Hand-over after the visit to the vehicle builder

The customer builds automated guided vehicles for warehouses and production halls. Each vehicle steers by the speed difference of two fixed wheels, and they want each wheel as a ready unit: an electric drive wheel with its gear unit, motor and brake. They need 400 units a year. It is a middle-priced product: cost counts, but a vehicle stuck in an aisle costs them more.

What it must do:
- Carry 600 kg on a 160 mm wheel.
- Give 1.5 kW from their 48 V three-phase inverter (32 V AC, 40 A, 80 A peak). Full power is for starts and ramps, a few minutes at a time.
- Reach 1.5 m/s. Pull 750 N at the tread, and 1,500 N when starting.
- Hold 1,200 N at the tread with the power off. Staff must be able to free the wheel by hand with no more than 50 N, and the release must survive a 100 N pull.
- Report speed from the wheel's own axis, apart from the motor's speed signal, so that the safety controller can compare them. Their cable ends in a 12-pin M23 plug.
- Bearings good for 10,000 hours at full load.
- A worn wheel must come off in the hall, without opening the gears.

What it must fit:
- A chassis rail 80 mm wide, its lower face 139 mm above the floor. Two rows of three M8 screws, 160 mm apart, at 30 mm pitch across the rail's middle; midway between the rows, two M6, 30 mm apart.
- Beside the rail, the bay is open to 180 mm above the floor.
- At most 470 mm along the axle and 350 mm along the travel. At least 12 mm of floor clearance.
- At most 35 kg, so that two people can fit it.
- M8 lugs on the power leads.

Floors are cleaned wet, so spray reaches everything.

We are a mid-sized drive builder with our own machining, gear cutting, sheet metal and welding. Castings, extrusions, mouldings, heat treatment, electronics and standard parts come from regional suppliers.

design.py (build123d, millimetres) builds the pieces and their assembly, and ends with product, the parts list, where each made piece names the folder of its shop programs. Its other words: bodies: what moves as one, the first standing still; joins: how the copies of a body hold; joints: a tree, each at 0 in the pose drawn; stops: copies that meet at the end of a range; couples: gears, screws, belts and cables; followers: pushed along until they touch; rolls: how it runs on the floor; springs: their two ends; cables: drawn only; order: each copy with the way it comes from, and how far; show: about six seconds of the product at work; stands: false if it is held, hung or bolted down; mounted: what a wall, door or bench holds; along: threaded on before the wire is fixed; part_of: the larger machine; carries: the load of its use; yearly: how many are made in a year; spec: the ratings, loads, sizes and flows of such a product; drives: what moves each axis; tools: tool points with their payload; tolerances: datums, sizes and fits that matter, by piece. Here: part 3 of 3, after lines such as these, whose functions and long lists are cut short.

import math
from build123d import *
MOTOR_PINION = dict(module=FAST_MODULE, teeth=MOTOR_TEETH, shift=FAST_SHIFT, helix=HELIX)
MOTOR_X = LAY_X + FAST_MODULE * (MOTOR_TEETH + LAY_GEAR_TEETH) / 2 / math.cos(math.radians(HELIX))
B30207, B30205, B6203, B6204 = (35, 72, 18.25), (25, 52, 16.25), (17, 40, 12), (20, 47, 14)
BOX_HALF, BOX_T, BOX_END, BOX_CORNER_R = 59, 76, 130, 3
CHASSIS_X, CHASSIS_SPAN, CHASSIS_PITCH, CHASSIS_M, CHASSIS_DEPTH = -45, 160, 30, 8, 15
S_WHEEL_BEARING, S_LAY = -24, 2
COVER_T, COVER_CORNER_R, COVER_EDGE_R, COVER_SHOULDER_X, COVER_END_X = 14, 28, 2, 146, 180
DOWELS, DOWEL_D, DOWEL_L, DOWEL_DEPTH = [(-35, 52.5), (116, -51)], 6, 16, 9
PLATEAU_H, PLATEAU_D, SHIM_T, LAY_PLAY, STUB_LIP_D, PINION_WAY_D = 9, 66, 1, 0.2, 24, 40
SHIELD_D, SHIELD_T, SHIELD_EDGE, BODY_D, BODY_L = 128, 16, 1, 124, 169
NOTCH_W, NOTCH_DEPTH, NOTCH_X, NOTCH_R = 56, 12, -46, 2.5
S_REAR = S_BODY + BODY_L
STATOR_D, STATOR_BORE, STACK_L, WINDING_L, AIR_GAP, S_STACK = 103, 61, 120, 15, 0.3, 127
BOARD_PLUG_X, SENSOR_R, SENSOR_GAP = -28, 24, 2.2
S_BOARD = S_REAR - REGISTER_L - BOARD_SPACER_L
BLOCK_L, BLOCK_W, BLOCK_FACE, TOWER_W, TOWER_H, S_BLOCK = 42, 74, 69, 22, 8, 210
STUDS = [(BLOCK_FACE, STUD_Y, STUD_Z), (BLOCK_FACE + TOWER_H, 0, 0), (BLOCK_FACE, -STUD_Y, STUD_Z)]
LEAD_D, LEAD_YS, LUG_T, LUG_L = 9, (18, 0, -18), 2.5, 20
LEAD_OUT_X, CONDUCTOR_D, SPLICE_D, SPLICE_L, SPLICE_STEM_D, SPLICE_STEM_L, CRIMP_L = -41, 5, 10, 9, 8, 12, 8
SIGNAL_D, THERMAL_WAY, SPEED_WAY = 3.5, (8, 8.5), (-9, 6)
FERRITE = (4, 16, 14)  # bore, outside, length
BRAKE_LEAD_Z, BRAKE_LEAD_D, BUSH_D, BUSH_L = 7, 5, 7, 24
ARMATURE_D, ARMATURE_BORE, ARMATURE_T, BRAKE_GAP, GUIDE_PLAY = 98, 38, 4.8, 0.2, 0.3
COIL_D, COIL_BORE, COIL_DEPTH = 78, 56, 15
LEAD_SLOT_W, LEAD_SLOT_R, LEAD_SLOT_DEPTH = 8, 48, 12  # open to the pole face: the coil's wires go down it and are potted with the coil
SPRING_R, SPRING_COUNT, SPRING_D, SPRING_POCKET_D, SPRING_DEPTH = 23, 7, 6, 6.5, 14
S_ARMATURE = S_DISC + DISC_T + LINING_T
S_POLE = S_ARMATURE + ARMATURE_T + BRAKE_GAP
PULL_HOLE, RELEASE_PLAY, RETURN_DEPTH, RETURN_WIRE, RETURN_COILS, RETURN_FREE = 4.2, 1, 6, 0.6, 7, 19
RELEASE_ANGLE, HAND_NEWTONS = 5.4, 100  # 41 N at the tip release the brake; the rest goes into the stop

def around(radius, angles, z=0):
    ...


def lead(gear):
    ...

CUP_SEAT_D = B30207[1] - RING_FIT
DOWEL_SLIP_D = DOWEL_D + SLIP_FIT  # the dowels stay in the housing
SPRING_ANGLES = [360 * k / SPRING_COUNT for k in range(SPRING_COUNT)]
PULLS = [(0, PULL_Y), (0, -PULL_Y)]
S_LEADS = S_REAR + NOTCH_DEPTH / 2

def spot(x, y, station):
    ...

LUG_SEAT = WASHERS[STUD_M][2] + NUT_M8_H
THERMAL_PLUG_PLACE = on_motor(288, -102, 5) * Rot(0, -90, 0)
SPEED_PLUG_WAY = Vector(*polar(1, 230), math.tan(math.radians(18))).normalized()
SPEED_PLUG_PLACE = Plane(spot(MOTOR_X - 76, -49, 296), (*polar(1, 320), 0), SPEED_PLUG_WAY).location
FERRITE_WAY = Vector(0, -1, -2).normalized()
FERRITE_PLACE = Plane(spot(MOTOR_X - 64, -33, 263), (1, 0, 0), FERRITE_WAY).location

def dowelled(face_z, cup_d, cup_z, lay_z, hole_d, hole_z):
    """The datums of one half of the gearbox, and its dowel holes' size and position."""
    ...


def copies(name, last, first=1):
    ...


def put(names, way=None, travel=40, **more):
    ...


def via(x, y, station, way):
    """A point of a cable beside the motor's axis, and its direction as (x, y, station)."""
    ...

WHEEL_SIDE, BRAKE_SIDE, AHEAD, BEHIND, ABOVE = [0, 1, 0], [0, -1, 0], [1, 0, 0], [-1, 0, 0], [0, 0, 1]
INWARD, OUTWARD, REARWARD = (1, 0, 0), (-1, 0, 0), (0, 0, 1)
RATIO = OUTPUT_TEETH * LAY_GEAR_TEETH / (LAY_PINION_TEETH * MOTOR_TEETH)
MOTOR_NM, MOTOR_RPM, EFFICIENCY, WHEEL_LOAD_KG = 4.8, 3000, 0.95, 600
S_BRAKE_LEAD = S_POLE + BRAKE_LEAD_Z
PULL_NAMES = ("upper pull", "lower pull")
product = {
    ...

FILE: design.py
    "followers": [
        *[{"joint": name, "between": [f"Release washer-{k}", "Stirrup-1"], "toward": -1} for k, name in enumerate(PULL_NAMES, 3)],
        {"joint": "armature", "between": ["Armature-1", *copies("Release washer", 2)], "toward": -1},  # in service the coil draws it
    ],
    "springs": [
        *[{"copy": f"Brake spring-{k}", "from": ["armature", spot(MOTOR_X + x, y, S_POLE - BRAKE_GAP)], "to": ["frame", spot(MOTOR_X + x, y, S_POLE + SPRING_DEPTH)]}
          for k, (x, y, _) in enumerate(around(SPRING_R, SPRING_ANGLES), 1)],
        *[{"copy": f"Return spring-{k}", "from": [PULL_NAMES[k - 1], spot(MOTOR_X, y, S_ARMATURE - RELEASE_PLAY)], "to": ["frame", spot(MOTOR_X, y, S_POLE + RETURN_DEPTH)]}
          for k, (_, y) in enumerate(PULLS, 1)],
    ],
    # The peak is the inverter's current limit; the brake holds 119 N m at the wheel.
    "drives": [{"joint": "wheel", "by": ["Stator-1", "Rotor-1"], "rated": int(MOTOR_NM * RATIO * EFFICIENCY), "peak": 2 * int(MOTOR_NM * RATIO * EFFICIENCY),
                "speed": int(6 * MOTOR_RPM / RATIO), "brake": True}],
    "tools": [{"on": "Housing-1", "at": spot(CHASSIS_X + CHASSIS_SPAN / 2, BOX_HALF, BOX_T / 2), "payload_kg": WHEEL_LOAD_KG}],
    # Rails, all fused in the vehicle's controller, whose stop circuit removes torque and opens the brake rail:
    #   48 V inverter, 3 x 32 V AC, 40 A rated, 80 A peak: studs U, V, W, lugs, three 16 mm2 leads, flag splices, winding in star
    #   24 V brake output, 1.1 A: red and black wire, sleeved lead, coil
    #   5 V, 20 mA and two counter inputs: four-pin plug, four-core cable, J1 of the sensor board
    #   temperature input, 2 mA: two-pin plug, two-core cable, KTY84 on the winding
    #   24 V, 0.1 A and the safety counter input: M23 socket of the wheel encoder
    "cables": [
        *[{"d": LEAD_D, "finish": "#4a5358 rubber", "through": [
            via(-face - LUG_SEAT - LUG_T / 2, y, S_BLOCK + z + LUG_L - 8, REARWARD), via(-face - LUG_SEAT - LUG_T / 2, y, S_BLOCK + z + LUG_L + 4, REARWARD),
            via(-math.sqrt((SHIELD_D / 2) ** 2 - end_y ** 2), end_y, S_LEADS, INWARD), via(LEAD_OUT_X - SPLICE_L / 2, end_y, S_LEADS, INWARD)]}
          for (face, y, z), end_y in zip(STUDS, LEAD_YS)],
        {"d": SIGNAL_D, "finish": "#4a5358 rubber", "through": [
            via(-38, 10, S_STACK + STACK_L + WINDING_L + 4, REARWARD), via(NOTCH_X - 3, THERMAL_WAY[0], S_REAR + THERMAL_WAY[1], OUTWARD),
            via(-SHIELD_D / 2, THERMAL_WAY[0], S_REAR + THERMAL_WAY[1], OUTWARD), ["frame", list((THERMAL_PLUG_PLACE * Pos(0, 0, 4)).position), BEHIND]]},
        {"d": SIGNAL_D, "finish": "black rubber", "through": [
            via(BOARD_PLUG_X, SPEED_WAY[0], S_BOARD, REARWARD), via(NOTCH_X, SPEED_WAY[0], S_REAR + SPEED_WAY[1], OUTWARD),
            via(-SHIELD_D / 2, SPEED_WAY[0], S_REAR + SPEED_WAY[1], OUTWARD), via(-75, -11, 270, (0, -0.2, -1)), via(-67, -22, 259, (0.5, -1, 0)),
            *[["frame", list((FERRITE_PLACE * Pos(0, 0, z)).position), list(FERRITE_WAY)] for z in (0, FERRITE[2])],
            ["frame", list((SPEED_PLUG_PLACE * Pos(0, 0, 4)).position), list(SPEED_PLUG_WAY)]]},
        {"d": BRAKE_LEAD_D, "finish": "#3a3a3a rubber", "through": [via(-LEAD_SLOT_R, 0, S_BRAKE_LEAD, OUTWARD), via(-93, 0, S_BRAKE_LEAD, OUTWARD)]},
        *[{"d": 1.5, "finish": finish, "through": [via(-COIL_D / 2, y, S_BRAKE_LEAD, OUTWARD), via(-137, y, S_BRAKE_LEAD, OUTWARD)]}
          for finish, y in (("black rubber", 0.9), ("#a02820 rubber", -0.9))],
    ],
    "order": [
        put("Housing-1"),
        put("Wheel bearing cup-1", BRAKE_SIDE, 110),
        put(copies("Dowel", 2), BRAKE_SIDE),
        {"group": "gears", "steps": [
            put("Output shaft-1"), put("Wheel bearing cone-1", WHEEL_SIDE, 80), put("Output key-1", AHEAD), put("Output gear-1", BRAKE_SIDE, 120),
            put("Output spacer-1", BRAKE_SIDE, 90), put("Tail bearing cone-1", BRAKE_SIDE, 70),
            {"group": "lay", "steps": [
                put("Pinion shaft-1"), put("Lay key-1", AHEAD), put("Lay gear-1", BRAKE_SIDE), put("Lay spacer-1", BRAKE_SIDE),
                put(["Bearing 6203 outer-1", "Bearing 6203 inner-1"], WHEEL_SIDE), put(["Bearing 6203 outer-2", "Bearing 6203 inner-2"], BRAKE_SIDE)]},
            put("@lay", AHEAD, 60)]},
        put("@gears", BRAKE_SIDE, 170),
        # Grease keeps shim and cup in the cover. It is fitted dry until the end play is right, and then on sealant.
        {"group": "cover", "steps": [put("Cover-1"), put("Shim-1", WHEEL_SIDE), put("Tail bearing cup-1", WHEEL_SIDE)]},
        put("@cover", BRAKE_SIDE, 70),
        put(copies("Cover screw", 4) + copies("Nose screw", 2), BRAKE_SIDE),
        put("Wheel seal-1", WHEEL_SIDE, 80), put("Stub seal-1", BRAKE_SIDE, 50),  # a fitting sleeve covers the wheel's keyway
        {"group": "motor", "steps": [
            put("Front shield-1"), put(["Bearing 6204 outer-1", "Bearing 6204 inner-1"], BRAKE_SIDE), put("Bore circlip-1", BRAKE_SIDE),
            {"group": "rotor", "steps": [
                put("Motor shaft-1"), put("Rotor-1", BRAKE_SIDE, 200), put("Magnet ring-1", BRAKE_SIDE, 60),
                put(["Bearing 6203 outer-3", "Bearing 6203 inner-3"], BRAKE_SIDE)]},
            put("@rotor", BRAKE_SIDE, 85),  # a tube through the seal's seat backs the inner ring
            put("Shaft circlip-1", WHEEL_SIDE, 70), put("Motor seal-1", WHEEL_SIDE, 70),
            put("Pinion key-1", AHEAD, 80), put("Motor pinion-1", WHEEL_SIDE), put("Pinion circlip-1", WHEEL_SIDE),
            {"group": "stator", "steps": [
                put("Motor body-1"), put(["Stator-1", "Winding-1"], BRAKE_SIDE, 180), put(copies("Lead splice", 3), BRAKE_SIDE),
                put("Temperature sensor-1", BRAKE_SIDE), put("Grommet-1", BRAKE_SIDE)]},
            put("@stator", BRAKE_SIDE, 210),
            {"group": "rear shield", "steps": [
                put("Rear shield-1"), put("Wave spring-1", WHEEL_SIDE), put(copies("Board spacer", 2), WHEEL_SIDE), put("Sensor board-1", WHEEL_SIDE),
                put(copies("Board screw", 2), WHEEL_SIDE)]},
            put("@rear shield", BRAKE_SIDE, 50),
            put(copies("Shield screw", 2), BRAKE_SIDE), put(copies("Tie screw", 4), BRAKE_SIDE, 220), put("O-ring-1", WHEEL_SIDE, 50)]},
        put("@motor", BRAKE_SIDE, 50, lead=lead(MOTOR_PINION), at=spot(MOTOR_X, 0, 0)),  # only the rotor turns as the teeth slide into mesh
        put(copies("Flange screw", 4), WHEEL_SIDE, 110),
        {"group": "terminals", "steps": [put("Terminal block-1"), put(copies("Terminal stud", 3), AHEAD, 60), put(copies("Stud washer", 3), BEHIND), put(copies("Stud nut", 3), BEHIND)]},
        put("@terminals", BEHIND),
        put(copies("Block washer", 2), BEHIND), put(copies("Block screw", 2), BEHIND),
        put(copies("Cable lug", 3), BEHIND), put(copies("Stud washer", 6, 4), BEHIND), put(copies("Stud nut", 6, 4), BEHIND),
        # Ferrite and plugs go onto their cables once these are through the grommet
        put("Ferrite sleeve-1", [-1, 0, -2]), put("Thermal plug-1", BEHIND), put(["Speed plug-1", "Speed plug insert-1"], BRAKE_SIDE),
        put("Friction sheet-1", BRAKE_SIDE), put("Brake key-1", AHEAD, 70), put("Brake hub-1", BRAKE_SIDE), put("Hub circlip-1", BRAKE_SIDE),
        put(["Brake disc-1", *copies("Brake lining", 2)], BRAKE_SIDE),
        {"group": "magnet", "steps": [
            put("Magnet body-1"), put("Brake coil-1", WHEEL_SIDE), put("Cable bush-1", BEHIND),
            put(copies("Brake spring", SPRING_COUNT) + copies("Return spring", 2), WHEEL_SIDE), put("Armature-1", WHEEL_SIDE), put(copies("Adjusting sleeve", 3), WHEEL_SIDE),
            put(copies("Release washer", 2), WHEEL_SIDE), put(copies("Release screw", 2), WHEEL_SIDE, 60),
            {"group": "stirrup", "steps": [put("Stirrup-1"), put("Lever boss-1", AHEAD)]}, put("@stirrup", BRAKE_SIDE),
            put(copies("Release washer", 4, 3), BRAKE_SIDE), put(copies("Release nut", 2), BRAKE_SIDE)]},
        put("@magnet", BRAKE_SIDE),
        put(copies("Copper washer", 3), BRAKE_SIDE), put(copies("Brake screw", 3), BRAKE_SIDE, 60), put("Dust cap-1", BRAKE_SIDE),
        # The gap is set at the three sleeves, and the brake is run in and tried at 8 N m, before the band is wrapped round it.
        put("Dust band-1", in_place="wound"),
        put("Lever-1", AHEAD),
        put("Wheel key-1", AHEAD),
        {"group": "wheel", "steps": [put("Wheel core-1"), put("Tread-1", in_place="poured")]},
        put("@wheel", WHEEL_SIDE, 80),
        put("Wheel washer-1", WHEEL_SIDE), put("Wheel nut-1", WHEEL_SIDE),
        # The oil goes in at the upper plug until it stands at the level plug.
        put(copies("Plug washer", 4, 3), WHEEL_SIDE), put(["Oil plug-3", "Breather-1"], WHEEL_SIDE),
        put(copies("Plug washer", 2), BRAKE_SIDE), put(copies("Oil plug", 2), BRAKE_SIDE),
        {"group": "encoder", "steps": [
            put(["Encoder case-1", "Encoder hub-1"]), put(copies("Case screw", 3), BRAKE_SIDE), put(["Encoder socket-1", "Socket pins-1"], ABOVE),
            put(copies("Socket screw", 4), ABOVE), put("Torque arm-1", WHEEL_SIDE), put(copies("Arm screw", 4, 3), WHEEL_SIDE)]},
        put("@encoder", BRAKE_SIDE),
        put(copies("Arm screw", 2), BRAKE_SIDE, 50), put("Encoder screw-1", BRAKE_SIDE),
    ],
    # Datums of housing and cover: the joint face, the output shaft's bearing seat and the lay shaft's.
    "tolerances": {
        "Housing": dowelled(BOX_T, CUP_SEAT_D, S_WHEEL_BEARING, S_LAY, DOWEL_D, BOX_T - DOWEL_DEPTH / 2),
        "Cover": dowelled(0, B30205[1], -PLATEAU_H, -PLATEAU_H, DOWEL_SLIP_D, COVER_T / 2),
    },
    "rolls": {"along": AHEAD, "wheels": [["wheel", "Tread-1"]], "driven_by": "wheel"},
    "show": [{"move": {"release": RELEASE_ANGLE}, "seconds": 0.7}, {"move": {"wheel": 360}, "seconds": 2.5}, {"move": {"wheel": 0}, "seconds": 2.5}, {"move": {"release": 0}, "seconds": 0.5}],
    "carries": [{"on": ["Tread-1"], "newtons": round(9.81 * WHEEL_LOAD_KG), "way": ABOVE}],
    "stands": False,
    "mounted": ["Housing-1"],
    "part_of": "automated guided vehicle",
    "spec": {"grams": 30000, "volts": 48, "watts": 1500, "loads": [{"joint": "release", "newtons": HAND_NEWTONS}]},
}
